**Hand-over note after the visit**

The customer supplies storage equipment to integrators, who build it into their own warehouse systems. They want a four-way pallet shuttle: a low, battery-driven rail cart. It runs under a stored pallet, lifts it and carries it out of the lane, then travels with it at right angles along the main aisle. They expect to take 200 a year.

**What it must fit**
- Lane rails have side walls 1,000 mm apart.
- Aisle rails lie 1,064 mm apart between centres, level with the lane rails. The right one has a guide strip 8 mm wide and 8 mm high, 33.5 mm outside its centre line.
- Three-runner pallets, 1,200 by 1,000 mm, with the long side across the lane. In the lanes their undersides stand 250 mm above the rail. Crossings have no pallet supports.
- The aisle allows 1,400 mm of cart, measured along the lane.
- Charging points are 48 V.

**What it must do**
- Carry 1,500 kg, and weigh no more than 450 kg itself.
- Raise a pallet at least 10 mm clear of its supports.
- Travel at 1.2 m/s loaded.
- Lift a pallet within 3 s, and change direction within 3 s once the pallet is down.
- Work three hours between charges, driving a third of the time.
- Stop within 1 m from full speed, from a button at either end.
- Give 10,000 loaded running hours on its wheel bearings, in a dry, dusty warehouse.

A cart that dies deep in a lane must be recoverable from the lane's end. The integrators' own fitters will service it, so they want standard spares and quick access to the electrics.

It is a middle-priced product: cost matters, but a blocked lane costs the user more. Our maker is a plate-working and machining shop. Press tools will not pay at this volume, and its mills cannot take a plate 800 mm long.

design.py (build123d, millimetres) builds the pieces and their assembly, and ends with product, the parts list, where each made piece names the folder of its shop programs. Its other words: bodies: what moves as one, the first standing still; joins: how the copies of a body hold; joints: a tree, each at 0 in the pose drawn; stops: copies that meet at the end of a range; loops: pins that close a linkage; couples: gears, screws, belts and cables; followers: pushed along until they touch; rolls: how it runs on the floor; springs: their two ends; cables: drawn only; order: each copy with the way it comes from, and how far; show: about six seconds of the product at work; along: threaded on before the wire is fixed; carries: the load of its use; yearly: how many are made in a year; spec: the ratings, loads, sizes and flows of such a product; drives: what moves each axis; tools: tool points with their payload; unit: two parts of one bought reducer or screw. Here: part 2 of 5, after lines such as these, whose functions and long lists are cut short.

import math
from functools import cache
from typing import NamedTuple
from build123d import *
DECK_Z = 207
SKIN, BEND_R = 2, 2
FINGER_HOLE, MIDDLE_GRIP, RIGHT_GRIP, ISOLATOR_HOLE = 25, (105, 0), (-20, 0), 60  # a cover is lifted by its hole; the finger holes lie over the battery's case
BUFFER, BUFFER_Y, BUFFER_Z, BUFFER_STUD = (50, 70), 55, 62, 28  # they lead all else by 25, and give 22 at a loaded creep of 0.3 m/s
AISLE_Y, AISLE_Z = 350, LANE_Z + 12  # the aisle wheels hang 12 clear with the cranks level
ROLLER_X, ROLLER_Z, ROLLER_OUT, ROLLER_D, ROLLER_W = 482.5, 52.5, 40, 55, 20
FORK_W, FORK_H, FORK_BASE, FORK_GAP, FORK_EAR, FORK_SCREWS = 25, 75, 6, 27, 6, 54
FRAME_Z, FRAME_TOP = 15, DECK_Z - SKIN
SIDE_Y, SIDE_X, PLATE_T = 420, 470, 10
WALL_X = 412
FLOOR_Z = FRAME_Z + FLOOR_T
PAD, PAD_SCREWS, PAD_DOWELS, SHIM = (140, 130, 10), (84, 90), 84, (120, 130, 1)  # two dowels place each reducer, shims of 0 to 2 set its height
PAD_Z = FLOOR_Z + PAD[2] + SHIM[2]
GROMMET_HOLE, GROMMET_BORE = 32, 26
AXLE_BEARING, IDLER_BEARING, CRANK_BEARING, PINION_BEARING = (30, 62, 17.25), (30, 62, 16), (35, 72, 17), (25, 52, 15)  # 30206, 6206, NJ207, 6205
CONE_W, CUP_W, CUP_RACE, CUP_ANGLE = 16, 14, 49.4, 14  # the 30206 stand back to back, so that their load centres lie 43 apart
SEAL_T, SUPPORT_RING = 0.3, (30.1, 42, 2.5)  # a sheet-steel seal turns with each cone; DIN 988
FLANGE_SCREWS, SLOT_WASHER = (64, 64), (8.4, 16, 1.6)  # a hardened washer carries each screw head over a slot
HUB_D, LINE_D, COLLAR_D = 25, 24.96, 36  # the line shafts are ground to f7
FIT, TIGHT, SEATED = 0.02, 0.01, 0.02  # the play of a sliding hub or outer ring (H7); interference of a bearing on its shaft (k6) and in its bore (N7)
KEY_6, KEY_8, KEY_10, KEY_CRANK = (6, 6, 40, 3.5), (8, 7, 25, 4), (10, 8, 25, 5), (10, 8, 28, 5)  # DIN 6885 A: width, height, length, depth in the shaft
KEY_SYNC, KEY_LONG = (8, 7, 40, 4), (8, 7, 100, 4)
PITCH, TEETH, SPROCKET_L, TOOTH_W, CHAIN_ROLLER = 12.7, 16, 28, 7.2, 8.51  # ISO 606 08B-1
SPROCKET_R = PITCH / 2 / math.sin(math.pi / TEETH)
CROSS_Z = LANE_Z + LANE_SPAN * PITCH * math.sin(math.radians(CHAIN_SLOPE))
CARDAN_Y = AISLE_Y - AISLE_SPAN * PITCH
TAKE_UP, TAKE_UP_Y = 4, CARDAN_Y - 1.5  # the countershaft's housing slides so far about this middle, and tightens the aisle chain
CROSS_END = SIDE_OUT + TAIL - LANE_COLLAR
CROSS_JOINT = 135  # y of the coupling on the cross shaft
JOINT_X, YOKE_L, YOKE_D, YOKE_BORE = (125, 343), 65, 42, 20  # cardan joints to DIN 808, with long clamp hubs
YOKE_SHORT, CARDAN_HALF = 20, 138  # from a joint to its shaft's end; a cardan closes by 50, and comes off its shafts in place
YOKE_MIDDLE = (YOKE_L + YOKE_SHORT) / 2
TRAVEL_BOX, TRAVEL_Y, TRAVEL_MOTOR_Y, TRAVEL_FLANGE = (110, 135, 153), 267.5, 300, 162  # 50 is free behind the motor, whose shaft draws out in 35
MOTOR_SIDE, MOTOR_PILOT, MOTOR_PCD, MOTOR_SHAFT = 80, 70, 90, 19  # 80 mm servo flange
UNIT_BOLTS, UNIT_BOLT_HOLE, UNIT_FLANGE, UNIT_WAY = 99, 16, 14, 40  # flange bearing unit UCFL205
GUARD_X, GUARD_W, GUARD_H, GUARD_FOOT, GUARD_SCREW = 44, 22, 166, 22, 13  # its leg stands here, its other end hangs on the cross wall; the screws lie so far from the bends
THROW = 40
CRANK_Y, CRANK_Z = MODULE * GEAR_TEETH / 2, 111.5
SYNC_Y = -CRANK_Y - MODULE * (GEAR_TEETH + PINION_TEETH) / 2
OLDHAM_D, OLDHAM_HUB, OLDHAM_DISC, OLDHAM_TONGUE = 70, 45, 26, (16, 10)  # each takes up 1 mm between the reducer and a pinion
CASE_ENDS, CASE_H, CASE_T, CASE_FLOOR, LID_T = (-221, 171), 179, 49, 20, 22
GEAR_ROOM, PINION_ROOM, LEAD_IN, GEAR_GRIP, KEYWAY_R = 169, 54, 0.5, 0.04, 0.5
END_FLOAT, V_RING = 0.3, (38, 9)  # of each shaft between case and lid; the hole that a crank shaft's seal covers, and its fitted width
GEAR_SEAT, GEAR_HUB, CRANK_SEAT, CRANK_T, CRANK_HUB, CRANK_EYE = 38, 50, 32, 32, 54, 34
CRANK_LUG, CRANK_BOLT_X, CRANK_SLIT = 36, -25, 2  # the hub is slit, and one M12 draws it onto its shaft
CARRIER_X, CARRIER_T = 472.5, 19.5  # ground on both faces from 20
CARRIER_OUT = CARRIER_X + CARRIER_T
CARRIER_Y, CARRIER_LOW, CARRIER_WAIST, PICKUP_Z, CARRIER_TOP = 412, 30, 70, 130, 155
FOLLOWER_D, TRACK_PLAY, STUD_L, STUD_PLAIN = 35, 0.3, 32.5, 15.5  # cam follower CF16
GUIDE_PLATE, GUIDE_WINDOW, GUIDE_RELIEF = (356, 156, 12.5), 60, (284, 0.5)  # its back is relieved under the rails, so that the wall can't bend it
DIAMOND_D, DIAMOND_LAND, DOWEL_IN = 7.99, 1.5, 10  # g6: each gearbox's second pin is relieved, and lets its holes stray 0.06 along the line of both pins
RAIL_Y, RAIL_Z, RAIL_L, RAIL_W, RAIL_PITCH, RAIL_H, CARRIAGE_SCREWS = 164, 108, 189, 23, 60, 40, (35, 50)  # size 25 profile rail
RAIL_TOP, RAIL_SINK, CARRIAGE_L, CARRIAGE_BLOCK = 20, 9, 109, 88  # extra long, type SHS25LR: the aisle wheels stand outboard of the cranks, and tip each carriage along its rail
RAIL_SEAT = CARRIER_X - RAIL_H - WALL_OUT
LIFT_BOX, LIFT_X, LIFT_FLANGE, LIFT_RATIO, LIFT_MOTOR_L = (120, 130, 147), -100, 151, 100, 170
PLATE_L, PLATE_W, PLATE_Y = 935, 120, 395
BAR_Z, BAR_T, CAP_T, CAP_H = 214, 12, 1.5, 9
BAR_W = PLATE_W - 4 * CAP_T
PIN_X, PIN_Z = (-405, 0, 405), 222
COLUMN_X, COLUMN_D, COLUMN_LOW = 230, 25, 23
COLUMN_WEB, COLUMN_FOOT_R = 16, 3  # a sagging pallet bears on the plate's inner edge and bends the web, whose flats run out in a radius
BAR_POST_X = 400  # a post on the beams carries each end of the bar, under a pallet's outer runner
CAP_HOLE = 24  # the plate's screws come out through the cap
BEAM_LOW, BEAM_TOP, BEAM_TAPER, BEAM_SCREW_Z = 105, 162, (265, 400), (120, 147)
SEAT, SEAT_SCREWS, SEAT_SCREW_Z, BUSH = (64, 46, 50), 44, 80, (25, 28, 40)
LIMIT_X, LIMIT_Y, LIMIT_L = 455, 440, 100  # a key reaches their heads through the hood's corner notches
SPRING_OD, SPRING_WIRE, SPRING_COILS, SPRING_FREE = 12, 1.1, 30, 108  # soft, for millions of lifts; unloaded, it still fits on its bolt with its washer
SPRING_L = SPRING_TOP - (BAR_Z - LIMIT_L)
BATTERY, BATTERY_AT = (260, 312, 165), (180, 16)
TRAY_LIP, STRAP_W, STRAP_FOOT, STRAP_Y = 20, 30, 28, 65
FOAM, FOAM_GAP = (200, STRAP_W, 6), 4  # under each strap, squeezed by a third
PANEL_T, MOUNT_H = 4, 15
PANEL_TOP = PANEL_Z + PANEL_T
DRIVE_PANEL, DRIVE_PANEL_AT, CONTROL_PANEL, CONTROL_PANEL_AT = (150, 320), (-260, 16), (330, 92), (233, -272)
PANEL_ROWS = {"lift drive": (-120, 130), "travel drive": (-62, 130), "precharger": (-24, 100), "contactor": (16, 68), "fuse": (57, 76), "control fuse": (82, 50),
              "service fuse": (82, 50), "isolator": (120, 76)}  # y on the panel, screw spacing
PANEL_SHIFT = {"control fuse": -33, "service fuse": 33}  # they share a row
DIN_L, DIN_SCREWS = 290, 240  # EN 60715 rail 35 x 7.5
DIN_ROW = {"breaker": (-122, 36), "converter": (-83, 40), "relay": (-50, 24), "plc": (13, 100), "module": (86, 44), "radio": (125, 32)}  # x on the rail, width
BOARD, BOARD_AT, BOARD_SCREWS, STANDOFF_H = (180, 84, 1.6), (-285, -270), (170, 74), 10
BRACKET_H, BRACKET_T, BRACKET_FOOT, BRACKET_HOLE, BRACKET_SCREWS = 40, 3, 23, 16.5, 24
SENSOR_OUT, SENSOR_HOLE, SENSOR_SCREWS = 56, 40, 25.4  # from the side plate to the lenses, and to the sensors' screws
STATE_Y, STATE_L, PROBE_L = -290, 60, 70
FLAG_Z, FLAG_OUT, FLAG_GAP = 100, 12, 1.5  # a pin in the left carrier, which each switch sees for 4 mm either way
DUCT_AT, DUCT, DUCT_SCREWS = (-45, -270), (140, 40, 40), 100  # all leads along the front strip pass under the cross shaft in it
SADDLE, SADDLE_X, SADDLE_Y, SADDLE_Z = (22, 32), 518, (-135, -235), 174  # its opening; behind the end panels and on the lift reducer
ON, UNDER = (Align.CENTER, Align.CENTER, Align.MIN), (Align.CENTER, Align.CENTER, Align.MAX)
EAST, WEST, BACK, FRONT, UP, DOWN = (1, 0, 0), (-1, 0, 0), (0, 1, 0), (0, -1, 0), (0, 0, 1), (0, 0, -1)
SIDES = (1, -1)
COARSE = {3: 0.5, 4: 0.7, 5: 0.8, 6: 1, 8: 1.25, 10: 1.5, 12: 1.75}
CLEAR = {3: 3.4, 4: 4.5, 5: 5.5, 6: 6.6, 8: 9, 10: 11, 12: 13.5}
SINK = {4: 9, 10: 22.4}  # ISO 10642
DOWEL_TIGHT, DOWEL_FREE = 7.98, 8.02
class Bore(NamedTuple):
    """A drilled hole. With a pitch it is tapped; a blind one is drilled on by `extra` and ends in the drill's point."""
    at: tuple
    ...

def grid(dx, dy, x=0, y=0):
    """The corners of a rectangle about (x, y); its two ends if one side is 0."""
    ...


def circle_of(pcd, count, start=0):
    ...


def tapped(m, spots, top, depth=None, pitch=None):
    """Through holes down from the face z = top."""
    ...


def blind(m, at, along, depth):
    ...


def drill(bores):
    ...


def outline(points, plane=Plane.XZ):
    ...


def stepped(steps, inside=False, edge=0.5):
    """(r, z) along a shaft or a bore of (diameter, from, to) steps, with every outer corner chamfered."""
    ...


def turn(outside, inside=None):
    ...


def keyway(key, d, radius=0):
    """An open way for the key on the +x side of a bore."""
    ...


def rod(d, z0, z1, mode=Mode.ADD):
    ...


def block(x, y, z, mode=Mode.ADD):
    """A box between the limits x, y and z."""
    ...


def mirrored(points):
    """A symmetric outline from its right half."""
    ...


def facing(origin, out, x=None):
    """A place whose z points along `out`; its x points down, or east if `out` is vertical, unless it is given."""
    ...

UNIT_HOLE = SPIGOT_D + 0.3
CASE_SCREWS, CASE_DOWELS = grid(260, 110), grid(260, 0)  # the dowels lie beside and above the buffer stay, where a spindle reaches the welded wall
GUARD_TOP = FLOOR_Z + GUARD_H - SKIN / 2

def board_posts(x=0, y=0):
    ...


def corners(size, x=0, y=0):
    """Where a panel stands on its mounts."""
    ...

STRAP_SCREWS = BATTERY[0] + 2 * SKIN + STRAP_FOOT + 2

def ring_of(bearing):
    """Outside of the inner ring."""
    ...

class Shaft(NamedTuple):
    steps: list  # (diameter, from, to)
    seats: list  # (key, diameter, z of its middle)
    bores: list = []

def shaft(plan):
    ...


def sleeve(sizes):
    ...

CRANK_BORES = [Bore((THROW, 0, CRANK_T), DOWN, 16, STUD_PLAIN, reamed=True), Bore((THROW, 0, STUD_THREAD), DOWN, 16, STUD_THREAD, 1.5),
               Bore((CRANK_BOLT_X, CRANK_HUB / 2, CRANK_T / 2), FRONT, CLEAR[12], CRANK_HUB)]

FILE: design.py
def crank_outline():
    lean, r = math.asin((CRANK_HUB - CRANK_EYE) / 2 / THROW), CRANK_HUB / 2
    hub, eye = [(x + d / 2 * math.sin(lean), d / 2 * math.cos(lean)) for x, d in ((0, CRANK_HUB), (THROW, CRANK_EYE))]
    with BuildSketch() as arm:
        with BuildLine():
            Polyline((0, r), (-CRANK_LUG, r), (-CRANK_LUG, -r), (0, -r))
            for s in SIDES:
                RadiusArc((0, s * r), (hub[0], s * hub[1]), s * r)
                Line((hub[0], s * hub[1]), (eye[0], s * eye[1]))
            ThreePointArc(eye, (THROW + CRANK_EYE / 2, 0), (eye[0], -eye[1]))
        make_face()
        fillet(arm.vertices().group_by(Axis.X)[0], 2)
    return arm.sketch


@cache
def make_crank():
    """The clamp carries the reversing torque by friction; the key only times the crank."""
    with BuildPart() as crank:
        extrude(crank_outline(), CRANK_T, dir=UP)
        drill([Bore((0, 0, 0), UP, CRANK_SEAT, CRANK_T, sink=CRANK_SEAT + 2 * LEAD_IN)])
        keyway(KEY_CRANK, CRANK_SEAT)
        block((-CRANK_LUG, 0), (-CRANK_SLIT / 2, CRANK_SLIT / 2), (0, CRANK_T), Mode.SUBTRACT)
        drill(CRANK_BORES)
    return crank.part


CRANK_AXES, PINION_AXIS = [(-CRANK_Y, 0), (CRANK_Y, 0)], (SYNC_Y, 0)
LID_SCREWS, LID_DOWELS = [(x, s * y) for x, y in ((-200, 70), (0, 72), (157, 76)) for s in SIDES], grid(0, 140, -160)
JACKING_SPOTS = [(-200, -40), (160, 45)]  # two lid screws, turned in here, push the lid off its dowels
CRANK_BORE, PINION_BORE, ROOM_DEEP = CRANK_BEARING[1] + FIT, PINION_BEARING[1] + FIT, CASE_T - CASE_FLOOR


class Pocket(NamedTuple):
    """A round pocket from the joint face; a bearing's seat has a lead-in at its mouth, which lies so deep."""
    centre: tuple
    d: float
    deep: float
    mouth: float = None


CASE_POCKETS = [
    *[pocket for p in CRANK_AXES for pocket in (Pocket(p, GEAR_ROOM, ROOM_DEEP), Pocket(p, CRANK_BORE, ROOM_DEEP + CRANK_BEARING[2], ROOM_DEEP), Pocket(p, 64, CASE_T))],
    Pocket(PINION_AXIS, PINION_ROOM, ROOM_DEEP), Pocket(PINION_AXIS, PINION_BORE, ROOM_DEEP + PINION_BEARING[2], ROOM_DEEP), Pocket(PINION_AXIS, 46, ROOM_DEEP + PINION_BEARING[2] + 2),
]
LID_POCKETS = [
    *[pocket for p in CRANK_AXES for pocket in (Pocket(p, CRANK_BORE, CRANK_BEARING[2] + END_FLOAT, 0), Pocket(p, 64, CRANK_BEARING[2] + 2))],
    Pocket(PINION_AXIS, PINION_BORE, PINION_BEARING[2] + END_FLOAT, 0), Pocket(PINION_AXIS, 46, LID_T),
]
CASE_BORES = [
    *[Bore((*p, -CASE_FLOOR), UP, 10, CASE_FLOOR, COARSE[10]) for p in CASE_SCREWS],
    *[Bore((*p, -CASE_FLOOR), UP, DOWEL_TIGHT, CASE_FLOOR, reamed=True) for p in CASE_DOWELS],
    *[blind(8, (*p, -CASE_T), UP, 20) for p in LID_SCREWS],
    *[Bore((*p, -CASE_T), UP, DOWEL_TIGHT, 11, extra=2, reamed=True) for p in LID_DOWELS],
]
LID_BORES = [
    *[Bore((*p, -CASE_T), DOWN, CLEAR[8], LID_T) for p in LID_SCREWS],
    *[Bore((*p, -CASE_T), DOWN, DOWEL_FREE, LID_T, reamed=True) for p in LID_DOWELS],
    *tapped(8, JACKING_SPOTS, -CASE_T, LID_T),
]
LID_SINK = (15, 9)


def case_outline():
    with BuildSketch() as face:
        with Locations((sum(CASE_ENDS) / 2, 0)):
            RectangleRounded(CASE_ENDS[1] - CASE_ENDS[0], CASE_H, 12)
    return face.sketch


def sink_pockets(pockets, way):
    for centre, d, deep, mouth in pockets:
        top = mouth or 0
        drill([Bore((*centre, way * top - CASE_T), (0, 0, way), d, deep - top, sink=0 if mouth is None else d + 2 * LEAD_IN)])


@cache
def make_gear_case():
    with BuildPart() as case:
        extrude(case_outline(), -CASE_T)
        sink_pockets(CASE_POCKETS, 1)
        drill(CASE_BORES)
    return case.part


@cache
def make_gear_lid():
    with BuildPart() as lid:
        extrude(Plane.XY.offset(-CASE_T) * case_outline(), -LID_T)
        sink_pockets(LID_POCKETS, -1)
        drill(LID_BORES)
        with Locations(*[(*p, -CASE_T - LID_T) for p in LID_SCREWS]):
            Cylinder(LID_SINK[0] / 2, LID_SINK[1], align=ON, mode=Mode.SUBTRACT)
    return lid.part


TRACKS = [(s * (CRANK_Y + THROW / 2), CRANK_Z) for s in SIDES]
TRACK_L, TRACK_W = THROW + 4, FOLLOWER_D + TRACK_PLAY  # the tracks' inner ends stop the cranks 3 degrees past each dead centre
WHEEL_UNITS, COUNTER_UNITS = grid(2 * AISLE_Y, 0, 0, AISLE_Z), grid(2 * TAKE_UP_Y, 0, 0, AISLE_Z)  # alike on both halves, so that one carrier serves both ends
CARRIAGE_SPOTS = [p for s in SIDES for p in grid(*CARRIAGE_SCREWS, s * RAIL_Y, RAIL_Z)]
CARRIER_BORES = [*tapped(8, [p for unit in WHEEL_UNITS + COUNTER_UNITS for p in grid(*FLANGE_SCREWS, *unit)], CARRIER_T),
                 Bore((-STATE_Y, FLAG_Z, CARRIER_T), DOWN, DOWEL_TIGHT, CARRIER_T, reamed=True)]
CARRIAGE_BORES = [Bore((*p, CARRIER_T), DOWN, CLEAR[6], CARRIER_T) for p in CARRIAGE_SPOTS]


def carrier_outline(stock=0):
    """stock: what the laser leaves on the tracks' flanks; the wheel runs out into their round ends."""
    half = [(140, CARRIER_WAIST), (185, CARRIER_LOW), (CARRIER_Y, CARRIER_LOW), (CARRIER_Y, PICKUP_Z), (225, PICKUP_Z), (195, CARRIER_TOP)]
    with BuildSketch() as face:
        add(outline(mirrored(half), Plane.XY))
        fillet(face.vertices(), 3)
        with Locations(*WHEEL_UNITS):
            Circle(UNIT_HOLE / 2, mode=Mode.SUBTRACT)
        with Locations(*COUNTER_UNITS):
            SlotCenterToCenter(TAKE_UP, UNIT_HOLE, mode=Mode.SUBTRACT)
        with Locations(*TRACKS):
            Rectangle(TRACK_L, TRACK_W - 2 * stock, mode=Mode.SUBTRACT)
            with GridLocations(TRACK_L, 0, 2, 1):
                Circle(TRACK_W / 2, mode=Mode.SUBTRACT)
    return face.sketch


@cache
def make_wheel_carrier():
    with BuildPart() as carrier:
        extrude(carrier_outline(), CARRIER_T, dir=UP)
        drill(CARRIER_BORES + CARRIAGE_BORES)
    return carrier.part


GUIDE_L, GUIDE_H, GUIDE_T = GUIDE_PLATE
RAIL_SHOULDER = RAIL_Y - RAIL_W / 2
GUIDE_BORES = [
    *tapped(6, [(s * RAIL_Y, RAIL_Z + k * RAIL_PITCH) for s in SIDES for k in (-1, 0, 1)], RAIL_SEAT),
    *[Bore((y, CRANK_Z + z, GUIDE_T), DOWN, CLEAR[10], GUIDE_T) for y, z in CASE_SCREWS],
    *[Bore((y, CRANK_Z + z, GUIDE_T), DOWN, DOWEL_FREE, GUIDE_T, reamed=True) for y, z in CASE_DOWELS],
]


def guide_outline():
    with BuildSketch() as face:
        with Locations((0, RAIL_Z)):
            Rectangle(GUIDE_L, GUIDE_H)
        with Locations((0, CRANK_Z)):
            SlotCenterToCenter(2 * CRANK_Y, GUIDE_WINDOW, mode=Mode.SUBTRACT)
    return face.sketch


@cache
def make_guide_plate():
    """Both rails lie on milled seats against shoulders. It shares the gear case's dowels and screws, and the two clamp the cross wall flat between them."""
    with BuildPart() as plate:
        extrude(guide_outline(), GUIDE_T, dir=UP)
        for s in SIDES:
            block((s * RAIL_SHOULDER, s * GUIDE_L), (0, FRAME_TOP), (RAIL_SEAT, GUIDE_T), Mode.SUBTRACT)
            block((s * GUIDE_RELIEF[0] / 2, s * GUIDE_L), (0, FRAME_TOP), (0, GUIDE_RELIEF[1]), Mode.SUBTRACT)
        drill(GUIDE_BORES)
    return plate.part


# ---------------------------------------------------------------- lifting plates

BAR_POST_SCREW_Z = BEAM_SCREW_Z[1]
BEAM_SPOTS = [(s * COLUMN_X, z) for s in SIDES for z in BEAM_SCREW_Z] + grid(2 * BAR_POST_X, 0, 0, BAR_POST_SCREW_Z)
BEAM_BORES = tapped(8, BEAM_SPOTS, PLATE_T)
BEAM_HOLES = [Bore((*p, PLATE_T), DOWN, CLEAR[8], PLATE_T) for p in BEAM_SPOTS]


def beam_plate(bores):
    half = [(BEAM_TAPER[0], BEAM_LOW), (BEAM_TAPER[1], PICKUP_Z), (CARRIER_OUT, PICKUP_Z), (CARRIER_OUT, BEAM_TOP)]
    with BuildPart() as plate:
        extrude(outline(mirrored(half), Plane.XY), PLATE_T, dir=UP)
        drill(bores)
    return plate.part


@cache
def make_inner_beam():
    return beam_plate(BEAM_BORES)


@cache
def make_outer_beam():
    return beam_plate(BEAM_HOLES)


COLUMN = Shaft([(COLUMN_D - 0.06, COLUMN_LOW, BAR_Z)], [], [blind(10, (0, 0, BAR_Z), DOWN, 17)])
COLUMN_NOTCH = (BEAM_LOW - COLUMN_FOOT_R, BEAM_TOP)
COLUMN_BORES = [Bore((0, COLUMN_WEB / 2, z), FRONT, CLEAR[8], COLUMN_WEB) for z in BEAM_SCREW_Z]
BAR_POST = Shaft([(COLUMN_D, PICKUP_Z + 2, BAR_Z)], [], COLUMN.bores)
BAR_POST_NOTCH = (PICKUP_Z, BEAM_TOP)
BAR_POST_BORES = [Bore((0, COLUMN_WEB / 2, BAR_POST_SCREW_Z), FRONT, CLEAR[8], COLUMN_WEB)]


def notched(plan, notch, bores, radius=0):
    """A round bar with a flat for each beam, which has this radius at its foot; its shoulders stand on the beams."""
    with BuildPart() as bar:
        turn(stepped(plan.steps, edge=1))
        with BuildSketch(Plane.YZ) as flats:
            with Locations(*grid(COLUMN_WEB + COLUMN_D, 0, 0, sum(notch) / 2)):
                Rectangle(COLUMN_D, notch[1] - notch[0])
            if radius:
                fillet(flats.vertices().group_by(Axis.Y)[0], radius)
        extrude(amount=COLUMN_D, both=True, mode=Mode.SUBTRACT)
        drill(plan.bores + bores)
    return bar.part


@cache
def make_column():
    return notched(COLUMN, COLUMN_NOTCH, COLUMN_BORES, COLUMN_FOOT_R)


@cache
def make_bar_post():
    return notched(BAR_POST, BAR_POST_NOTCH, BAR_POST_BORES)


SEAT_BACK = SIDE_Y - PLATE_Y
SEAT_BORES = [blind(10, (x, SEAT_BACK, SEAT_SCREW_Z - BEAM_LOW), FRONT, 18) for x, _ in grid(SEAT_SCREWS, 0)]


@cache
def make_column_seat():
    with BuildPart() as seat:
        block((-SEAT[0] / 2, SEAT[0] / 2), (SEAT_BACK - SEAT[1], SEAT_BACK), (-SEAT[2], 0))
        drill([Bore((0, 0, 0), DOWN, BUSH[1], SEAT[2], sink=BUSH[1] + 2 * LEAD_IN), *SEAT_BORES])
    return seat.part


BAR_SPOTS = grid(2 * COLUMN_X, 0) + grid(2 * BAR_POST_X, 0)
BAR_BORES = [
    *[Bore((*p, BAR_T), DOWN, CLEAR[10], BAR_T, sink=SINK[10]) for p in BAR_SPOTS],
    *tapped(6, grid(2 * LIMIT_X, 0, 0, LIMIT_Y - PLATE_Y), BAR_T),
    *[Bore((x, s * BAR_W / 2, PIN_Z - BAR_Z), (0, -s, 0), 3, 9, extra=2) for x in PIN_X for s in SIDES],
]
CAP_BORES = [Bore((x, s * PLATE_W / 2, PIN_Z - BAR_Z - BAR_T), (0, -s, 0), CLEAR[3], CAP_T) for x in PIN_X for s in SIDES]


@cache
def make_lifting_bar():
    with BuildPart() as bar:
        Box(PLATE_L, BAR_W, BAR_T, align=ON)
        drill(BAR_BORES)
    return bar.part


def folded(points, thickness, plane):
    """The section of a strip with square bends along its middle line; the inner radius is one thickness."""
    ways = [(Vector(q) - Vector(p)).normalized() for p, q in zip(points, points[1:])]
    lefts = [Vector(-w.Y, w.X) * thickness / 2 for w in ways]
    shifts = [lefts[0], *[a + b for a, b in zip(lefts, lefts[1:])], lefts[-1]]
    faces = [[Vector(p) + shift * s for p, shift in zip(points, shifts)] for s in SIDES]
    with BuildSketch(plane) as section:
        with BuildLine():
            Polyline(*faces[0], *faces[1][::-1], close=True)
        make_face()
        for k, (a, b) in enumerate(zip(ways, ways[1:]), 1):
            for face, s in zip(faces, SIDES):
                fillet(section.vertices().sort_by_distance(face[k])[0], thickness if s * a.cross(b).Z > 0 else 2 * thickness)
    return section.sketch


CAP_FOLD = mirrored([((PLATE_W - CAP_T) / 2, CAP_T - CAP_H), ((PLATE_W - CAP_T) / 2, CAP_T / 2)])


@cache
def make_lifting_cap():
    with BuildPart() as cap:
        extrude(folded(CAP_FOLD, CAP_T, Plane.YZ), PLATE_L / 2, both=True)
        with Locations(*BAR_SPOTS):
            Cylinder(CAP_HOLE / 2, CAP_T, align=ON, mode=Mode.SUBTRACT)
        drill(CAP_BORES)
    return cap.part


@cache
def make_return_spring():
    with BuildPart() as spring:
        rod(SPRING_OD, 0, SPRING_L)
        rod(SPRING_OD - 2 * SPRING_WIRE, 0, SPRING_L, Mode.SUBTRACT)
    return spring.part


# ---------------------------------------------------------------- brackets, panels and board

BRACKET_BORES = [Bore((0, y, SENSOR_HOLE), WEST, 3, BRACKET_T, COARSE[3]) for _, y in grid(0, SENSOR_SCREWS)]
BRACKET_FOLD, BRACKET_SPOTS = [(-BRACKET_FOOT, BRACKET_T / 2), (-BRACKET_T / 2, BRACKET_T / 2), (-BRACKET_T / 2, SENSOR_OUT)], grid(0, BRACKET_SCREWS, -BRACKET_HOLE)


@cache
def make_sensor_bracket():
    with BuildPart() as bracket:
        extrude(folded(BRACKET_FOLD, BRACKET_T, Plane.XZ), BRACKET_H / 2, both=True)
        with Locations(*BRACKET_SPOTS):
            Cylinder(CLEAR[4] / 2, BRACKET_T, align=ON, mode=Mode.SUBTRACT)
        drill(BRACKET_BORES)
    return bracket.part


STRAP_L = BATTERY[0] + 2 * STRAP_FOOT
TRAY_W = BATTERY[1] + 1 + 2 * SKIN
TRAY_FOLD = mirrored([((TRAY_W - SKIN) / 2, TRAY_LIP), ((TRAY_W - SKIN) / 2, SKIN / 2)])


@cache
def make_battery_tray():
    with BuildPart() as tray:
        extrude(folded(TRAY_FOLD, SKIN, Plane.YZ), STRAP_L / 2, both=True)
        with Locations(*grid(STRAP_SCREWS, 2 * STRAP_Y)):
            Cylinder(CLEAR[5] / 2, SKIN, align=ON, mode=Mode.SUBTRACT)
    return tray.part


STRAP_LEG = BATTERY[0] / 2 + 0.25 + SKIN / 2
STRAP_FOLD = mirrored([(STRAP_L / 2, SKIN / 2), (STRAP_LEG, SKIN / 2), (STRAP_LEG, BATTERY[2] + FOAM_GAP + SKIN / 2)])


@cache
def make_battery_strap():
    with BuildPart() as strap:
        extrude(folded(STRAP_FOLD, SKIN, Plane.XZ), STRAP_W / 2, both=True)
        with Locations(*grid(STRAP_SCREWS, 0)):
            Cylinder(CLEAR[5] / 2, SKIN, align=ON, mode=Mode.SUBTRACT)
    return strap.part


GUARD_WALL = SKIN / 2 - WALL_X
GUARD_FOLD = [(GUARD_X + GUARD_FOOT, FLOOR_Z + SKIN / 2), (GUARD_X, FLOOR_Z + SKIN / 2), (GUARD_X, GUARD_TOP), (GUARD_WALL, GUARD_TOP), (GUARD_WALL, GUARD_TOP - GUARD_FOOT)]
GUARD_SLOT = 4  # in its foot, for what the welded frame strays


@cache
def make_chain_guard():
    """It catches the grease that a lane chain flings off, and leaves the lane axle room to slide."""
    with BuildPart() as guard:
        extrude(folded(GUARD_FOLD, SKIN, Plane.XZ), GUARD_W / 2, both=True)
        with BuildSketch(Plane.XY.offset(FLOOR_Z)):
            with Locations((GUARD_X + GUARD_SCREW, 0)):
                SlotCenterToCenter(GUARD_SLOT, CLEAR[4])
        extrude(amount=SKIN, mode=Mode.SUBTRACT)
        drill([Bore((-WALL_X, 0, GUARD_TOP - GUARD_SCREW), EAST, CLEAR[4], SKIN)])
    return guard.part


DEVICE_SPOTS = [p for name, (y, span) in PANEL_ROWS.items() for p in grid(span, 0, PANEL_SHIFT.get(name, 0), y)]
DRIVE_PANEL_BORES, CONTROL_PANEL_BORES = tapped(4, DEVICE_SPOTS, PANEL_T), tapped(4, grid(DIN_SCREWS, 0), PANEL_T)


def panel(size, bores):
    with BuildPart() as sheet:
        with BuildSketch():
            RectangleRounded(*size, 5)
            with Locations(*corners(size)):
                Circle(CLEAR[4] / 2, mode=Mode.SUBTRACT)
        extrude(amount=PANEL_T)
        drill(bores)
    return sheet.part


@cache
def make_drive_panel():
    return panel(DRIVE_PANEL, DRIVE_PANEL_BORES)


@cache
def make_control_panel():
    return panel(CONTROL_PANEL, CONTROL_PANEL_BORES)

@cache
def make_interface_board():
    with BuildPart() as board:
        with BuildSketch():
            Rectangle(*BOARD[:2])
            with Locations(*board_posts()):
                Circle(1.6, mode=Mode.SUBTRACT)
        extrude(amount=BOARD[2])
    return board.part


# ---------------------------------------------------------------- standard parts

def hexagon(across, z0, z1, mode=Mode.ADD):
    with BuildSketch(Plane.XY.offset(z0)) as flats:
        RegularPolygon(across / 2, 6, major_radius=False)
    extrude(flats.sketch, z1 - z0, mode=mode)


@cache
def make_screw(kind, m, length):
    """ISO 4762 cap, ISO 7380 button, ISO 10642 countersunk, ISO 4017 hexagon or ISO 4026 set screw."""
    r, key = m / 2, {3: 2.5, 4: 3, 5: 4, 6: 5, 8: 6, 10: 8, 12: 10}.get(m)
    small_key = {3: 2, 4: 2.5, 5: 3, 6: 4, 8: 5, 10: 6}.get(m)
    shank = [(r - 0.5, -length), (r, 0.5 - length)]
    with BuildPart() as screw:
        if kind == "ISO4762":
            head = {3: 5.5, 4: 7, 5: 8.5, 6: 10, 8: 13, 10: 16, 12: 18}[m] / 2
            turn([*shank, (r, 0), (head, 0), (head, 0.9 * m), (head - 0.1 * m, m)])
            hexagon(key, 0.45 * m, m, Mode.SUBTRACT)
        elif kind == "ISO7380":
            head = {4: 7.6, 5: 9.5, 6: 10.5, 8: 14, 10: 17.5}[m] / 2
            turn([*shank, (r, 0), (head, 0), (head, 0.08 * m), (0.8 * head, 0.36 * m), (0.46 * head, 0.55 * m)])
            hexagon(small_key, 0.2 * m, m, Mode.SUBTRACT)
        elif kind == "ISO10642":
            turn([*shank, (r, -0.62 * m), (1.12 * m, 0)])
            hexagon(small_key, -0.44 * m, 0, Mode.SUBTRACT)
        elif kind == "ISO4017":
            across, high = {10: (16, 6.4), 14: (21, 8.8)}[m]
            turn([*shank, (r, 0), (0.58 * across, 0), (0.58 * across, high - 1), (across / 2, high)])
            with BuildSketch(Plane.XY.offset(-length)):
                RegularPolygon(across / 2, 6, major_radius=False)
            extrude(amount=length + high, mode=Mode.INTERSECT)
        else:
            turn([*shank, (r, 0)])
            hexagon(r, -0.4 * m, 0, Mode.SUBTRACT)
    return screw.part


@cache
def make_nut(m, across, high):
    with BuildPart() as nut:
        turn([(across / 2, 0), (0.58 * across, 0.18 * high), (0.58 * across, 0.82 * high), (across / 2, high)], [(m / 2, 0), (m / 2, high)])
        hexagon(across, 0, high, Mode.INTERSECT)
    return nut.part


@cache
def make_lock_nut(m, across):
    """With a nylon ring in its collar."""
    with BuildPart() as nut:
        add(make_nut(m, across, 0.9 * m))
        turn([(0.47 * across, 0.9 * m), (0.4 * across, 1.2 * m)], [(m / 2, 0.9 * m), (m / 2, 1.2 * m)])
    return nut.part


@cache
def make_ring(bore, outer, length, edge=0.3):
    """A washer, a bush or a ring of a bearing."""
    return sleeve((stepped([(outer, 0, length)], edge=edge), stepped([(bore, 0, length)], inside=True, edge=edge)))


def make_inner_ring(bearing):
    return make_ring(bearing[0], ring_of(bearing), bearing[2], 0.6)


@cache
def make_outer_ring(bearing):
    """With its balls and seals, which lie a little deep."""
    bore, outer, width = bearing
    r, land = ring_of(bearing) / 2 + 0.05, outer / 2 - 0.12 * (outer - bore)
    return sleeve((stepped([(outer, 0, width)], edge=0.6), [(land, 0), (land, 0.6), (r, 0.6), (r, width - 0.6), (land, width - 0.6), (land, width)]))


ROLLER_RACE, ROLLER_RIB = 44, (47.6, 3.5)  # NJ207


@cache
def make_ribbed_ring():
    """The inner ring of a cylindrical roller bearing; its rib lies on z = 0, toward the gear."""
    bore, _, width = CRANK_BEARING
    return sleeve((stepped([(ROLLER_RIB[0], 0, ROLLER_RIB[1]), (ROLLER_RACE, ROLLER_RIB[1], width)]), stepped([(bore, 0, width)], inside=True, edge=0.6)))


@cache
def make_roller_ring():
    """Its outer ring, with the rollers."""
    _, outer, width = CRANK_BEARING
    ends = (ROLLER_RIB[1] + 0.05, width - ROLLER_RIB[1] - 0.05)
    return sleeve((stepped([(outer, 0, width)], edge=0.6), stepped([(outer - 12, 0, ends[0]), (ROLLER_RACE + 0.1, *ends), (outer - 12, ends[1], width)], inside=True)))


def cup_race(z):
    return CUP_RACE / 2 + z * math.tan(math.radians(CUP_ANGLE))


@cache
def make_cup():
    """The outer ring of a taper roller bearing; its back lies on z = 0."""
    return sleeve((stepped([(AXLE_BEARING[1], 0, CUP_W)], edge=0.6), [(cup_race(z), z) for z in (0, CUP_W)]))


@cache
def make_cone():
    """The inner ring with its rollers."""
    bore, _, back = AXLE_BEARING
    front, rib = back - CONE_W, ring_of(AXLE_BEARING) / 2
    rollers = [(cup_race(z) - 0.05, z) for z in (front + 1, CUP_W)]
    return sleeve(([(rib, front), (rib, front + 1), *rollers, (rib + 3, CUP_W), (rib + 3, back)], stepped([(bore, front, back)], inside=True, edge=0.6)))


@cache
def make_cone_seal():
    """Clamped against the cone's back; its edge runs on the cup's face."""
    r, back, edge = AXLE_BEARING[0] / 2 + 0.05, AXLE_BEARING[2], AXLE_BEARING[1] / 2 - 1.5
    return sleeve(([(edge + SEAL_T, CUP_W + 0.05), (edge + SEAL_T - 1, back + SEAL_T), (r, back + SEAL_T)], [(edge, CUP_W + 0.05), (edge - 1, back), (r, back)]))


@cache
def make_v_ring():
    """It is drawn free: the shaft stretches it, and the face z = 0 bends its lip back."""
    r, lip, wide = 0.96 * CRANK_BEARING[0] / 2, -0.8, V_RING[1]
    return sleeve(([(r + 5.7, lip + 0.6), (r + 3.7, 4), (r + 4.5, 4.5), (r + 4.5, wide)], [(r + 5, lip), (r + 2, 4), (r, 4), (r, wide)]))


@cache
def make_key(key):
    with BuildPart() as bar:
        with BuildSketch():
            SlotOverall(key[2], key[0])
        extrude(amount=key[1])
        chamfer(bar.edges().group_by(Axis.Z)[0] + bar.edges().group_by(Axis.Z)[-1], 0.3)
    return bar.part


@cache
def make_dowel(length):
    with BuildPart() as pin:
        turn(stepped([(8, 0, length)], edge=0.8))
    return pin.part


@cache
def make_diamond_pin(length):
    """Its round end is pressed in; the rest bears on two lands, which point along y."""
    r, land = DIAMOND_D / 2, DIAMOND_LAND / 2
    with BuildPart() as pin:
        turn(stepped([(8, 0, DOWEL_IN), (DIAMOND_D, DOWEL_IN, length)], edge=0.8))
        for s in SIDES:
            relief = [(s * land, r), (s * 0.65 * r, 0), (s * land, -r), (s * 2 * r, -r), (s * 2 * r, r)]
            extrude(outline(relief, Plane.XY.offset(DOWEL_IN)), length, dir=UP, mode=Mode.SUBTRACT)
    return pin.part


@cache
def make_limit_bolt():
    with BuildPart() as bolt:
        turn(stepped([(6, -11, 0), (8, 0, LIMIT_L), (13, LIMIT_L, LIMIT_L + 5.5)], edge=0.3))
        hexagon(4, LIMIT_L + 2, LIMIT_L + 6, Mode.SUBTRACT)
    return bolt.part


@cache
def make_grommet(plate):
    return sleeve(([(GROMMET_HOLE / 2 + 1, -plate - 2), (GROMMET_HOLE / 2 + 2, -plate), (GROMMET_HOLE / 2, -plate), (GROMMET_HOLE / 2, 0), (GROMMET_HOLE / 2 + 3, 0), (GROMMET_HOLE / 2 + 2, 2)],
                   stepped([(GROMMET_BORE, -plate - 2, 2)], inside=True, edge=1)))


@cache
def make_rubber_mount():
    with BuildPart() as mount:
        turn(stepped([(4, -6, 0), (15, 0, MOUNT_H)], edge=0.4))
        rod(4, MOUNT_H - 5, MOUNT_H, Mode.SUBTRACT)
    return mount.part


@cache
def make_standoff():
    with BuildPart() as post:
        hexagon(5.5, 0, STANDOFF_H)
        rod(3, -6, 0)
        rod(3, STANDOFF_H - 6, STANDOFF_H, Mode.SUBTRACT)
    return post.part


@cache
def make_buffer():
    with BuildPart() as buffer:
        rod(BUFFER[0], 0, BUFFER[1])
        fillet(buffer.edges().group_by(Axis.Z)[-1], 4)
        turn(stepped([(10, -BUFFER_STUD, 1)]))
    return buffer.part


TOW_THREAD = 17


@cache
def make_eye_bolt():
    """DIN 580 M10."""
    with BuildPart() as bolt:
        turn([(4.1, -TOW_THREAD), (5, 0.9 - TOW_THREAD), (5, 0), (12.5, 0), (12.5, 3.6), (2.8, 8)])
        with Locations((0, 0, 22.5)):
            Torus(17.5, 5, rotation=(90, 0, 0))
    return bolt.part


@cache
def make_foam_strip():
    with BuildPart() as strip:
        Box(*FOAM, align=UNDER)
    return strip.part


@cache
def make_wire_saddle():
    """A loop on a self-adhesive base; cables run along y."""
    wide, high = SADDLE
    with BuildPart() as saddle:
        Box(wide + 4, 20, 2, align=ON)
        Box(wide + 4, 5, high + 4, align=ON)
        block((-wide / 2, wide / 2), (-5, 5), (2, high + 2), Mode.SUBTRACT)
    return saddle.part


@cache
def make_duct():
    length, wide, high = DUCT
    with BuildPart() as duct:
        Box(length, wide, high, align=ON)
        block((-length, length), (2 - wide / 2, wide / 2 - 2), (2, high), Mode.SUBTRACT)
        drill([Bore((*p, 2), DOWN, CLEAR[4], 2) for p in grid(DUCT_SCREWS, 0)])
    return duct.part


@cache
def make_duct_cover():
    length, wide, high = DUCT
    with BuildPart() as cover:
        extrude(outline(mirrored([(wide / 2, high), (wide / 2, high - 5), (wide / 2 + 1.5, high - 5), (wide / 2 + 1.5, high + 1.5)]), Plane.YZ), length / 2, both=True)
    return cover.part


# ---------------------------------------------------------------- bought drive parts

GRUB_Z, HUB_R = 10, 22.5
SPROCKET_GRUB = Bore((-HUB_R, 0, GRUB_Z), EAST, 6, 11, COARSE[6])


@cache
def make_sprocket():
    """The hub's end lies on z = 0; a tooth gap and the keyway point along +x."""
    tip, low = SPROCKET_R + 2.5, SPROCKET_L - TOOTH_W
    with BuildPart() as sprocket:
        turn([(HUB_R - 0.5, 0), (HUB_R, 0.5), (HUB_R, low), (tip - 6, low), (tip, low + 1.6), (tip, SPROCKET_L - 1.6), (tip - 6, SPROCKET_L)], stepped([(HUB_D, 0, SPROCKET_L)], inside=True, edge=0.6))
        with BuildSketch(mode=Mode.PRIVATE) as gap:
            Circle(0.505 * CHAIN_ROLLER)
            Polygon((-1.7, -3.95), (4, -6.4), (4, 6.4), (-1.7, 3.95), align=None)
        with BuildSketch(Plane.XY.offset(low)):
            with PolarLocations(SPROCKET_R, TEETH):
                add(gap.sketch)
        extrude(amount=TOOTH_W, mode=Mode.SUBTRACT)
        keyway(KEY_8, HUB_D)
        drill([SPROCKET_GRUB])
    return sprocket.part


@cache
def make_chain(span):
    """A closed loop round two like sprockets, at the origin and `span` pitches along x."""
    far, step = span * PITCH, 360 / TEETH
    half = [Vector(k * PITCH, SPROCKET_R) for k in range(span)] + [Vector(far, 0) + Vector(0, SPROCKET_R).rotate(Axis.Z, -k * step) for k in range(TEETH // 2)]
    pins = half + [Vector(far, 0) - p for p in half]
    with BuildSketch() as plates:
        with Locations((far / 2, 0)):
            SlotCenterToCenter(far, 2 * SPROCKET_R + 11)
            SlotCenterToCenter(far, 2 * SPROCKET_R - 11, mode=Mode.SUBTRACT)
    with BuildSketch() as links:
        with Locations(*[Location((p + q) / 2, (0, 0, math.degrees(math.atan2(q.Y - p.Y, q.X - p.X)))) for p, q in zip(pins[::2], pins[1::2])]):
            SlotCenterToCenter(PITCH, 11.8)
    with BuildPart() as chain:
        with Locations(*pins):
            Cylinder(CHAIN_ROLLER / 2, 7.75)
        for s in SIDES:
            extrude(Plane.XY.offset(s * 3.875) * plates.sketch, s * 1.8, dir=UP)
            extrude(Plane.XY.offset(s * 5.675) * links.sketch, s * 1.8, dir=UP)
    return chain.part


def cardan_fork(length):
    """Two ears with their eyes on the y axis, on a hub that ends at z = -length."""
    with BuildPart() as fork:
        with BuildSketch(Plane.XZ):
            Circle(9)
            Rectangle(18, length, align=(Align.CENTER, Align.MAX))
            with Locations((0, -18)):
                Rectangle(YOKE_D, length - 18, align=(Align.CENTER, Align.MAX))
        extrude(amount=YOKE_D / 2, both=True)
        Box(YOKE_D, 24, 36, mode=Mode.SUBTRACT)
        Cylinder(YOKE_D / 2 - 0.01, 200, mode=Mode.INTERSECT)
        Cylinder(5.03, 50, rotation=(90, 0, 0), mode=Mode.SUBTRACT)
    return fork.part


YOKE_CLAMPS, YOKE_SLIT = [(-6, 15, z) for z in (-56, -40)], -30  # the seats of a hub's two clamping screws, and where its slit ends
YOKE_THREADS = [Bore((1, y, z), EAST, 6, 12, COARSE[6]) for _, y, z in YOKE_CLAMPS]


@cache
def make_cardan_yoke():
    """The clamp carries the reversing torque by friction; the key backs it up."""
    r = YOKE_D / 2
    with BuildPart() as yoke:
        add(cardan_fork(YOKE_L))
        revolve(outline([(0, -YOKE_L), *stepped([(YOKE_BORE, -YOKE_L, -18)], inside=True, edge=0.6), (0, -18)]), Axis.Z, mode=Mode.SUBTRACT)
        keyway(KEY_6, YOKE_BORE)
        block((-1, 1), (0, r), (-YOKE_L, YOKE_SLIT), Mode.SUBTRACT)
        block((-r, 1), (0, r), (YOKE_SLIT, YOKE_SLIT + 2), Mode.SUBTRACT)
        for seat, tapping in zip(YOKE_CLAMPS, YOKE_THREADS):
            drill([Bore(seat, WEST, 10.4, r), Bore(seat, EAST, CLEAR[6], -seat[0]), tapping._replace(depth=r)])
    return yoke.part


@cache
def make_cardan_cross():
    with BuildPart() as cross:
        Box(23.8, 23.8, 16)
        for turned in ((90, 0, 0), (0, 90, 0)):
            Cylinder(5, 40, rotation=turned)
    return cross.part


@cache
def make_cardan_tube():
    with BuildPart() as tube:
        add(cardan_fork(30))
        rod(32, -CARDAN_HALF, -30)
        block((-9.05, 9.05), (-9.05, 9.05), (-CARDAN_HALF, -30), Mode.SUBTRACT)
    return tube.part


@cache
def make_cardan_slider():
    with BuildPart() as slider:
        add(cardan_fork(30))
        block((-9, 9), (-9, 9), (-CARDAN_HALF, -30))
    return slider.part


COUPLING_SPOTS = grid(37, 40)  # y, z of its screws
COUPLING_BORES = [Bore((0.5, y, z), EAST, 6, 24, COARSE[6]) for y, z in COUPLING_SPOTS]


def coupling_half(side):
    with BuildPart() as half:
        turn(stepped([(52, -35, 35)], edge=1), stepped([(HUB_D, -35, 35)], inside=True))
        block((side * 0.5, side * 30), (-30, 30), (-40, 40), Mode.INTERSECT)
        if side > 0:
            keyway(KEY_8, HUB_D)
            drill(COUPLING_BORES)
        else:
            drill([Bore((x, y, z), WEST, d, 30) for y, z in COUPLING_SPOTS for x, d in ((0, CLEAR[6]), (-8, 10.6))])
    return half.part


@cache
def make_coupling_body():
    return coupling_half(1)


@cache
def make_coupling_cap():
    return coupling_half(-1)


OLDHAM_SCREW, OLDHAM_SLIT = (-23, 12, -34), -23  # the seat of a hub's clamping screw, and where its slit ends
OLDHAM_THREAD = Bore((OLDHAM_SCREW[0], -1, OLDHAM_SCREW[2]), FRONT, 8, 20, COARSE[8])


@cache
def make_oldham_hub():
    """The shaft ends at z = 0; the tongue lies along x."""
    (wide, high), r = OLDHAM_TONGUE, OLDHAM_D / 2
    with BuildPart() as hub:
        turn(stepped([(OLDHAM_D, -OLDHAM_HUB, high)], edge=1), stepped([(HUB_D, -OLDHAM_HUB, high)], inside=True))
        for s in SIDES:
            block((-r, r), (s * wide / 2, s * r), (0, high), Mode.SUBTRACT)
        keyway(KEY_SYNC, HUB_D)
        block((-r, 0), (-1, 1), (-OLDHAM_HUB, OLDHAM_SLIT), Mode.SUBTRACT)
        block((-r, 0), (-1, r), (OLDHAM_SLIT, OLDHAM_SLIT + 2), Mode.SUBTRACT)
        drill([Bore(OLDHAM_SCREW, BACK, 13.6, r), Bore(OLDHAM_SCREW, FRONT, CLEAR[8], OLDHAM_SCREW[1]), OLDHAM_THREAD._replace(depth=r)])
    return hub.part


@cache
def make_oldham_disc():
    (wide, deep), r, face = OLDHAM_TONGUE, OLDHAM_D / 2, OLDHAM_DISC / 2
    groove = (-wide / 2 - 0.03, wide / 2 + 0.03)
    with BuildPart() as disc:
        turn(stepped([(OLDHAM_D, -face, face)], edge=1), stepped([(HUB_D + 2, -face, face)], inside=True))
        block((-r, r), groove, (-face, deep - face), Mode.SUBTRACT)
        block(groove, (-r, r), (face - deep, face), Mode.SUBTRACT)
    return disc.part


UNIT_GRUBS = [Bore((x, y, 31), (-x / 18.5, -y / 18.5, 0), 6, 7, COARSE[6]) for x, y in circle_of(37, 3, 180)[:2]]


@cache
def make_flange_unit():
    with BuildPart() as unit:
        with BuildSketch():
            Ellipse(65, 34)
        extrude(amount=UNIT_FLANGE)
        rod(64, UNIT_FLANGE, 27)
        rod(37.1, 0, 27, Mode.SUBTRACT)
        rod(46.1, 9, 23, Mode.SUBTRACT)
        drill([Bore((*p, UNIT_FLANGE), DOWN, UNIT_BOLT_HOLE, UNIT_FLANGE) for p in grid(UNIT_BOLTS, 0)])
    return unit.part


@cache
def make_flange_unit_ring():
    with BuildPart() as ring:
        turn(stepped([(37, 2, 9.05), (46, 9.05, 22.95), (37, 22.95, 36)]), stepped([(HUB_D, 2, 36)], inside=True))
        drill(UNIT_GRUBS)
    return ring.part


MOTOR_SPOTS = circle_of(MOTOR_PCD, 4, 45)
MOTOR_PLUGS = {"power": 60, "brake": 38, "encoder": 16}  # from the motor's tail
MOTOR_TOP = MOTOR_SIDE / 2 + 10


@cache
def make_motor(length):
    """Flange, stator, brake and encoder cap; the plugs stand on its -x side."""
    with BuildPart() as motor:
        with BuildSketch():
            RectangleRounded(MOTOR_SIDE, MOTOR_SIDE, 5)
        extrude(amount=-10)
        for z0, z1, side in ((-10, 30 - length, MOTOR_SIDE), (30 - length, -length, MOTOR_SIDE - 4)):
            with BuildSketch(Plane.XY.offset(z0)):
                Rectangle(side, side)
                with Locations(*grid(MOTOR_SIDE, MOTOR_SIDE)):
                    RectangleRounded(30, 30, 6, mode=Mode.SUBTRACT)
            extrude(amount=z1 - z0)
        rod(MOTOR_PILOT - 0.03, 0, 3)
        for back in MOTOR_PLUGS.values():
            block((-MOTOR_TOP, -30), (-9, 9), (back - length - 8, back - length + 8))
        rod(MOTOR_SHAFT + 0.1, 12 - length, 3, Mode.SUBTRACT)
        rod(44.6, 69.9 - length, -24.9, Mode.SUBTRACT)
        drill([Bore((*p, 0), DOWN, CLEAR[6], 10) for p in MOTOR_SPOTS])
    return motor.part


@cache
def make_rotor(length):
    with BuildPart() as rotor:
        turn(stepped([(MOTOR_SHAFT, 14 - length, 70 - length), (44, 70 - length, -25), (MOTOR_SHAFT, -25, 35)]))
        block((0, MOTOR_SHAFT / 2 + 2.5), (-3, 3), (10, 32))
    return rotor.part


@cache
def make_reducer_input(length):
    """A clamping sleeve for the motor's shaft, and the first pinion without its teeth. z = 0 is the motor's flange."""
    with BuildPart() as shaft_in:
        turn(stepped([(34, 5, 42), (28, 42, length)]))
        rod(MOTOR_SHAFT, 5, 37, Mode.SUBTRACT)
        block((0, MOTOR_SHAFT / 2 + 2.8), (-3, 3), (5, 37), Mode.SUBTRACT)
    return shaft_in.part


def motor_seat(place, length):
    """The reducer's flange for a servo at `place`, and the room for its input shaft."""
    with Locations(place):
        Box(MOTOR_SIDE, MOTOR_SIDE, 12, align=ON)
    revolve(place * outline([(0, 0), (MOTOR_PILOT / 2, 0), (MOTOR_PILOT / 2, 3.5), (13, 3.5), (13, 4.9), (17.05, 4.9), (17.05, 42.1), (14.05, 42.1), (14.05, length + 0.1), (0, length + 0.1)]), place.z_axis, mode=Mode.SUBTRACT)
    drill(motor_bores(place))


def motor_bores(place):
    return [Bore(tuple((place * Pos(*p)).position), tuple(place.z_axis.direction), 6, 11.5, COARSE[6]) for p in MOTOR_SPOTS]


def room(place, steps):
    """Running room for a shaft of these steps inside a reducer."""
    for d, z0, z1 in steps:
        with Locations(place * Pos(0, 0, (z0 + z1) / 2)):
            Cylinder(d / 2 + 0.05, z1 - z0 + 0.2, mode=Mode.SUBTRACT)


FOOT_BORES = [*[Bore((*p, 0), UP, 10, 16, COARSE[10]) for p in grid(*PAD_SCREWS)], *[Bore((*p, 0), UP, DOWEL_FREE, 11) for p in grid(PAD_DOWELS, 0)]]
# Gear blanks without their teeth stand on the reducers' shafts. In the travel reducer two planetary stages give the whole ratio;
# their output drives the aisle shaft and a lay shaft by spur pairs of 1:1, and the lay shaft drives the cross shaft by a spiral mitre pair.
AISLE_BLANK, LAY_BLANK, LAY_X, MITRE = TRAVEL_MOTOR_Y - CARDAN_Y - 0.2, CROSS_Z - AISLE_Z - 0.2, (36, 50), (18, 32)  # a mitre gear's faces lie so far from the apex
TRAVEL_INPUT_L, LIFT_INPUT_L = 60, LIFT_FLANGE - 48.4
CROSS_OUTPUT = Shaft([(HUB_D, CROSS_JOINT + 0.5, 198), (30, 198, CROSS_END - SPROCKET_L), (HUB_D, CROSS_END - SPROCKET_L, CROSS_END)],
                     [(KEY_8, HUB_D, CROSS_JOINT + 18.5), (KEY_8, HUB_D, CROSS_END - SPROCKET_L / 2)])
PLANET_OUTPUT = Shaft([(25, -40, -10), (AISLE_BLANK, -10, 10), (25, 10, LAY_X[0]), (LAY_BLANK, *LAY_X), (25, LAY_X[1], 75), (60, 75, TRAVEL_FLANGE - TRAVEL_INPUT_L - 0.5)], [])
LAY_SHAFT = Shaft([(25, MITRE[0], LAY_X[0]), (LAY_BLANK, *LAY_X)], [])
STUB_FROM, STUB_TO = JOINT_X[0] - YOKE_L, JOINT_X[0] - YOKE_SHORT
AISLE_OUTPUT = Shaft([(YOKE_BORE, -STUB_TO, -STUB_FROM), (25, -STUB_FROM, -10), (AISLE_BLANK, -10, 10), (25, 10, STUB_FROM), (YOKE_BORE, STUB_FROM, STUB_TO)], [(KEY_6, YOKE_BORE, s * (JOINT_X[0] - YOKE_MIDDLE)) for s in SIDES])
LIFT_OUTPUT = [(45, -66, -12), (96, -12, 12), (45, 12, 66)]
TRAVEL_SEAT = facing((TRAVEL_FLANGE, TRAVEL_MOTOR_Y - TRAVEL_Y, AISLE_Z - PAD_Z), WEST)
LIFT_SEAT = facing((0, LIFT_FLANGE, CRANK_Z - PAD_Z), FRONT)


def reducer_box(size):
    with BuildPart() as box:
        Box(*size, align=ON)
        chamfer(box.edges().group_by(Axis.Z)[-1], 4)
    return box.part


@cache
def make_travel_reducer():
    with BuildPart() as reducer:
        add(reducer_box(TRAVEL_BOX))
        with Locations(TRAVEL_SEAT * Pos(0, 0, 12)):  # the planetary stages
            Cylinder(38, TRAVEL_FLANGE - TRAVEL_BOX[0] / 2 - 12, align=ON)
        motor_seat(TRAVEL_SEAT, TRAVEL_INPUT_L)
        room(facing((0, -TRAVEL_Y, CROSS_Z - PAD_Z), BACK), [*CROSS_OUTPUT.steps, (2 * MITRE[1], TRAVEL_MOTOR_Y - MITRE[1], TRAVEL_MOTOR_Y - MITRE[0])])
        for y, z, steps in ((CARDAN_Y, AISLE_Z, AISLE_OUTPUT.steps), (TRAVEL_MOTOR_Y, AISLE_Z, PLANET_OUTPUT.steps), (TRAVEL_MOTOR_Y, CROSS_Z, [*LAY_SHAFT.steps, (2 * MITRE[1], *MITRE)])):
            room(facing((0, y - TRAVEL_Y, z - PAD_Z), EAST), steps)
        drill(FOOT_BORES)
    return reducer.part


def mitre_shaft(plan, apex, way):
    """A shaft with a mitre gear's blank, which lies from z = apex toward `way`."""
    with BuildPart() as bar:
        add(shaft(plan))
        turn([(reach - 0.3, apex + way * reach) for reach in MITRE])
    return bar.part


@cache
def make_cross_output():
    return mitre_shaft(CROSS_OUTPUT, TRAVEL_MOTOR_Y, -1)


@cache
def make_lay_shaft():
    return mitre_shaft(LAY_SHAFT, 0, 1)


@cache
def make_planet_output():
    return shaft(PLANET_OUTPUT)


@cache
def make_aisle_output():
    return shaft(AISLE_OUTPUT)


@cache
def make_lift_reducer():
    with BuildPart() as reducer:
        add(reducer_box(LIFT_BOX))
        with Locations(LIFT_SEAT * Pos(0, 0, 12)):  # the planetary stages
            Cylinder(38, 14, align=ON)
        with Locations(LIFT_SEAT * Pos(0, 0, 26)):
            Cylinder(50, LIFT_FLANGE - LIFT_BOX[1] / 2 - 26, align=ON)
        motor_seat(LIFT_SEAT, LIFT_INPUT_L)
        room(facing((0, 0, CRANK_Z - PAD_Z), EAST), LIFT_OUTPUT)
        drill(FOOT_BORES)
    return reducer.part


@cache
def make_lift_output():
    with BuildPart() as hollow:
        turn(stepped(LIFT_OUTPUT), stepped([(HUB_D, LIFT_OUTPUT[0][1], LIFT_OUTPUT[-1][2])], inside=True))
        keyway(KEY_LONG, HUB_D)
    return hollow.part


@cache
def make_follower_stud():
    with BuildPart() as stud:
        turn(stepped([(16, -STUD_L, 0), (27, 0, 0.8), (22, 0.8, 18.8), (27, 18.8, 19.5)], edge=0.3))
        hexagon(6, 13.5, 20, Mode.SUBTRACT)
    return stud.part


def rail_section(play=0):
    side, waist = RAIL_W / 2 + play, 8.3 + play
    return outline(mirrored([(side, 0), (side, 6 + play), (waist, 9 + play), (waist, 13 - play), (side, 16 - play), (side, RAIL_TOP + play)]), Plane.YZ)


@cache
def make_rail():
    with BuildPart() as rail:
        extrude(rail_section(), RAIL_L / 2, both=True)
        with Locations((0, 0, RAIL_TOP)), GridLocations(RAIL_PITCH, 0, 3, 1):
            CounterBoreHole(3.5, 5.5, RAIL_SINK)
    return rail.part


CARRIAGE_THREADS = tapped(6, grid(*CARRIAGE_SCREWS[::-1]), RAIL_H, 8)


@cache
def make_carriage():
    with BuildPart() as carriage:
        block((-CARRIAGE_BLOCK / 2, CARRIAGE_BLOCK / 2), (-24, 24), (5.5, RAIL_H))
        block((-CARRIAGE_L / 2, CARRIAGE_L / 2), (-23, 23), (6, RAIL_H - 1))
        extrude(rail_section(0.05), RAIL_L / 2, both=True, mode=Mode.SUBTRACT)
        drill(CARRIAGE_THREADS)
    return carriage.part


@cache
def make_guide_roller():
    with BuildPart() as roller:
        Cylinder(ROLLER_D / 2, ROLLER_W)
        fillet(roller.edges().filter_by(GeomType.CIRCLE), 2.5)
        Cylinder(8.05, ROLLER_W, mode=Mode.SUBTRACT)
        Cylinder(11.05, ROLLER_W - 7.9, mode=Mode.SUBTRACT)
    return roller.part


@cache
def make_roller_sleeve():
    ends, race = FORK_GAP / 2, ROLLER_W / 2 - 4
    return sleeve((stepped([(16, -ends, -race), (22, -race, race), (16, race, ends)], edge=0.3), [(5.05, -ends), (5.05, ends)]))


# ---------------------------------------------------------------- bought electrics

BATTERY_PLUGS = {"plus": (-17, 151), "minus": (-39, 151), "signal": (20, 151), "charge": (15, 40)}  # y, z on its -x face
PLUG_OUT = 12


@cache
def make_battery():
    with BuildPart() as battery:
        Box(*BATTERY, align=ON)
        fillet(battery.edges(), 4)
        with Locations((0, 0, BATTERY[2])), GridLocations(0, BATTERY[1] - 70, 1, 2):  # sunk grips
            Box(110, 28, 22, align=UNDER, mode=Mode.SUBTRACT)
        for y, z in BATTERY_PLUGS.values():
            with Locations(facing((-BATTERY[0] / 2, y, z), WEST)):
                Cylinder(9, PLUG_OUT, align=ON)
    return battery.part


def foot(span, width):
    """A base 4 thick with two holes for M4."""
    Box(span + 12, width, 4, align=ON)
    drill([Bore((*p, 4), DOWN, CLEAR[4], 4) for p in grid(span, 0)])


def studs(spots, z0, z1, d=10):
    with Locations(*[(*p, z0) for p in spots]):
        Cylinder(d / 2, z1 - z0, align=ON)


DRIVE_PLUGS, DRIVE_TOP = {"plus": -50, "minus": -33, "motor": -12, "encoder": 10, "bus": 30, "torque off": 50}, 110
CONTACTOR_TOP, CONTACTOR_STUDS, COIL_AT, MIRROR_AT = 68, 24, (0, -15), (0, 15)
PRECHARGER_TOP, PRECHARGER_STUDS = 32, {"out": -30, "coil": -10, "command": 10, "in": 30}
BLADE_TOP, BLADE_STUDS = 24, 28
FUSE_TOP, FUSE_STUDS, ISOLATOR_TOP, ISOLATOR_STUDS = 28, 44, 53, 44


@cache
def make_servo_drive():
    with BuildPart() as drive:
        foot(PANEL_ROWS["lift drive"][1], 44)
        Box(118, 44, DRIVE_TOP - 10, align=ON)
        with Locations((0, 22, 10)), GridLocations(12, 0, 9, 1):  # cooling fins
            Box(7, 20, DRIVE_TOP, align=ON, mode=Mode.SUBTRACT)
        for x in DRIVE_PLUGS.values():
            block((x - 7, x + 7), (-9, 9), (DRIVE_TOP - 10, DRIVE_TOP))
    return drive.part


@cache
def make_contactor():
    with BuildPart() as contactor:
        foot(PANEL_ROWS["contactor"][1], 30)
        rod(48, 0, CONTACTOR_TOP - 10)
        studs(grid(CONTACTOR_STUDS, 0) + [COIL_AT, MIRROR_AT], CONTACTOR_TOP - 10, CONTACTOR_TOP)
    return contactor.part


@cache
def make_precharger():
    with BuildPart() as unit:
        foot(PANEL_ROWS["precharger"][1], 22)
        Box(84, 22, PRECHARGER_TOP - 6, align=ON)
        studs([(x, 0) for x in PRECHARGER_STUDS.values()], PRECHARGER_TOP - 6, PRECHARGER_TOP, 7)
    return unit.part


@cache
def make_blade_holder():
    with BuildPart() as holder:
        foot(PANEL_ROWS["control fuse"][1], 14)
        Box(38, 14, BLADE_TOP - 6, align=ON)
        Box(18, 5, BLADE_TOP, align=ON)
        studs(grid(BLADE_STUDS, 0), BLADE_TOP - 6, BLADE_TOP, 6)
    return holder.part


@cache
def make_fuse_holder():
    with BuildPart() as holder:
        foot(PANEL_ROWS["fuse"][1], 28)
        Box(62, 28, FUSE_TOP - 10, align=ON)
        Box(26, 18, FUSE_TOP - 2, align=ON)
        studs(grid(FUSE_STUDS, 0), FUSE_TOP - 10, FUSE_TOP)
    return holder.part


@cache
def make_isolator():
    handle = DECK_Z - PANEL_TOP - 16
    with BuildPart() as isolator:
        foot(PANEL_ROWS["isolator"][1], 54)
        Box(62, 54, ISOLATOR_TOP - 10, align=ON)
        rod(24, 0, ISOLATOR_TOP + 5)
        rod(10, 0, handle)  # its shaft reaches up to a hole in the deck
        rod(ISOLATOR_HOLE + 6, handle - 4, FRAME_TOP - 2 - PANEL_TOP)  # a cup round the handle closes that hole to fingers and dirt
        rod(ISOLATOR_HOLE, handle, handle + 16, Mode.SUBTRACT)
        block((-5, 5), (-20, 20), (handle, handle + 16))
        studs(grid(ISOLATOR_STUDS, 0), ISOLATOR_TOP - 10, ISOLATOR_TOP)
    return isolator.part


@cache
def make_din_rail():
    with BuildPart() as rail:
        extrude(outline(mirrored([(13.5, 0), (13.5, 6.5), (17.5, 6.5), (17.5, 7.5), (12.5, 7.5), (12.5, 1)]), Plane.YZ), DIN_L / 2, both=True)
        drill([Bore((*p, 1), DOWN, CLEAR[4], 1) for p in grid(DIN_SCREWS, 0)])
    return rail.part


DIN_TOP, DIN_TERMINAL = 62, 35  # height and y of the terminal rows


@cache
def make_din_device(name):
    half = DIN_ROW[name][1] / 2 - 0.25
    section = [(14.5, 7.5), (17.5, 7.5), (17.5, 6.5), (15.5, 6.5), (15.5, 3), (44, 3), (44, DIN_TOP), (25, DIN_TOP), (25, DIN_TOP + 18)]
    with BuildPart() as device:
        extrude(outline(mirrored(section), Plane.YZ), half, both=True)
        with Locations((0, 0, DIN_TOP + 18)):
            Box(2 * half - 8, 36, 1, align=UNDER, mode=Mode.SUBTRACT)
    return device.part


@cache
def make_box_sensor(size, lamps):
    """Its side lies on x = 0, its lenses look along z; its indicator lamps stand on the same face."""
    wide, high, deep = size
    with BuildPart() as sensor:
        block((0, wide), (-high / 2, high / 2), (SENSOR_OUT - deep, SENSOR_OUT))
        with Locations(*[(*p, SENSOR_OUT) for p in grid(0, high / 2, wide / 2)]):
            Cylinder(wide / 3, 1, align=UNDER, mode=Mode.SUBTRACT)
        with Locations(*[(*p, SENSOR_OUT) for p in lamps]):
            Cylinder(1.5, 0.8, align=ON)
        drill([Bore((wide, y, SENSOR_HOLE), WEST, 3.2, wide) for _, y in grid(0, SENSOR_SCREWS)])
    return sensor.part
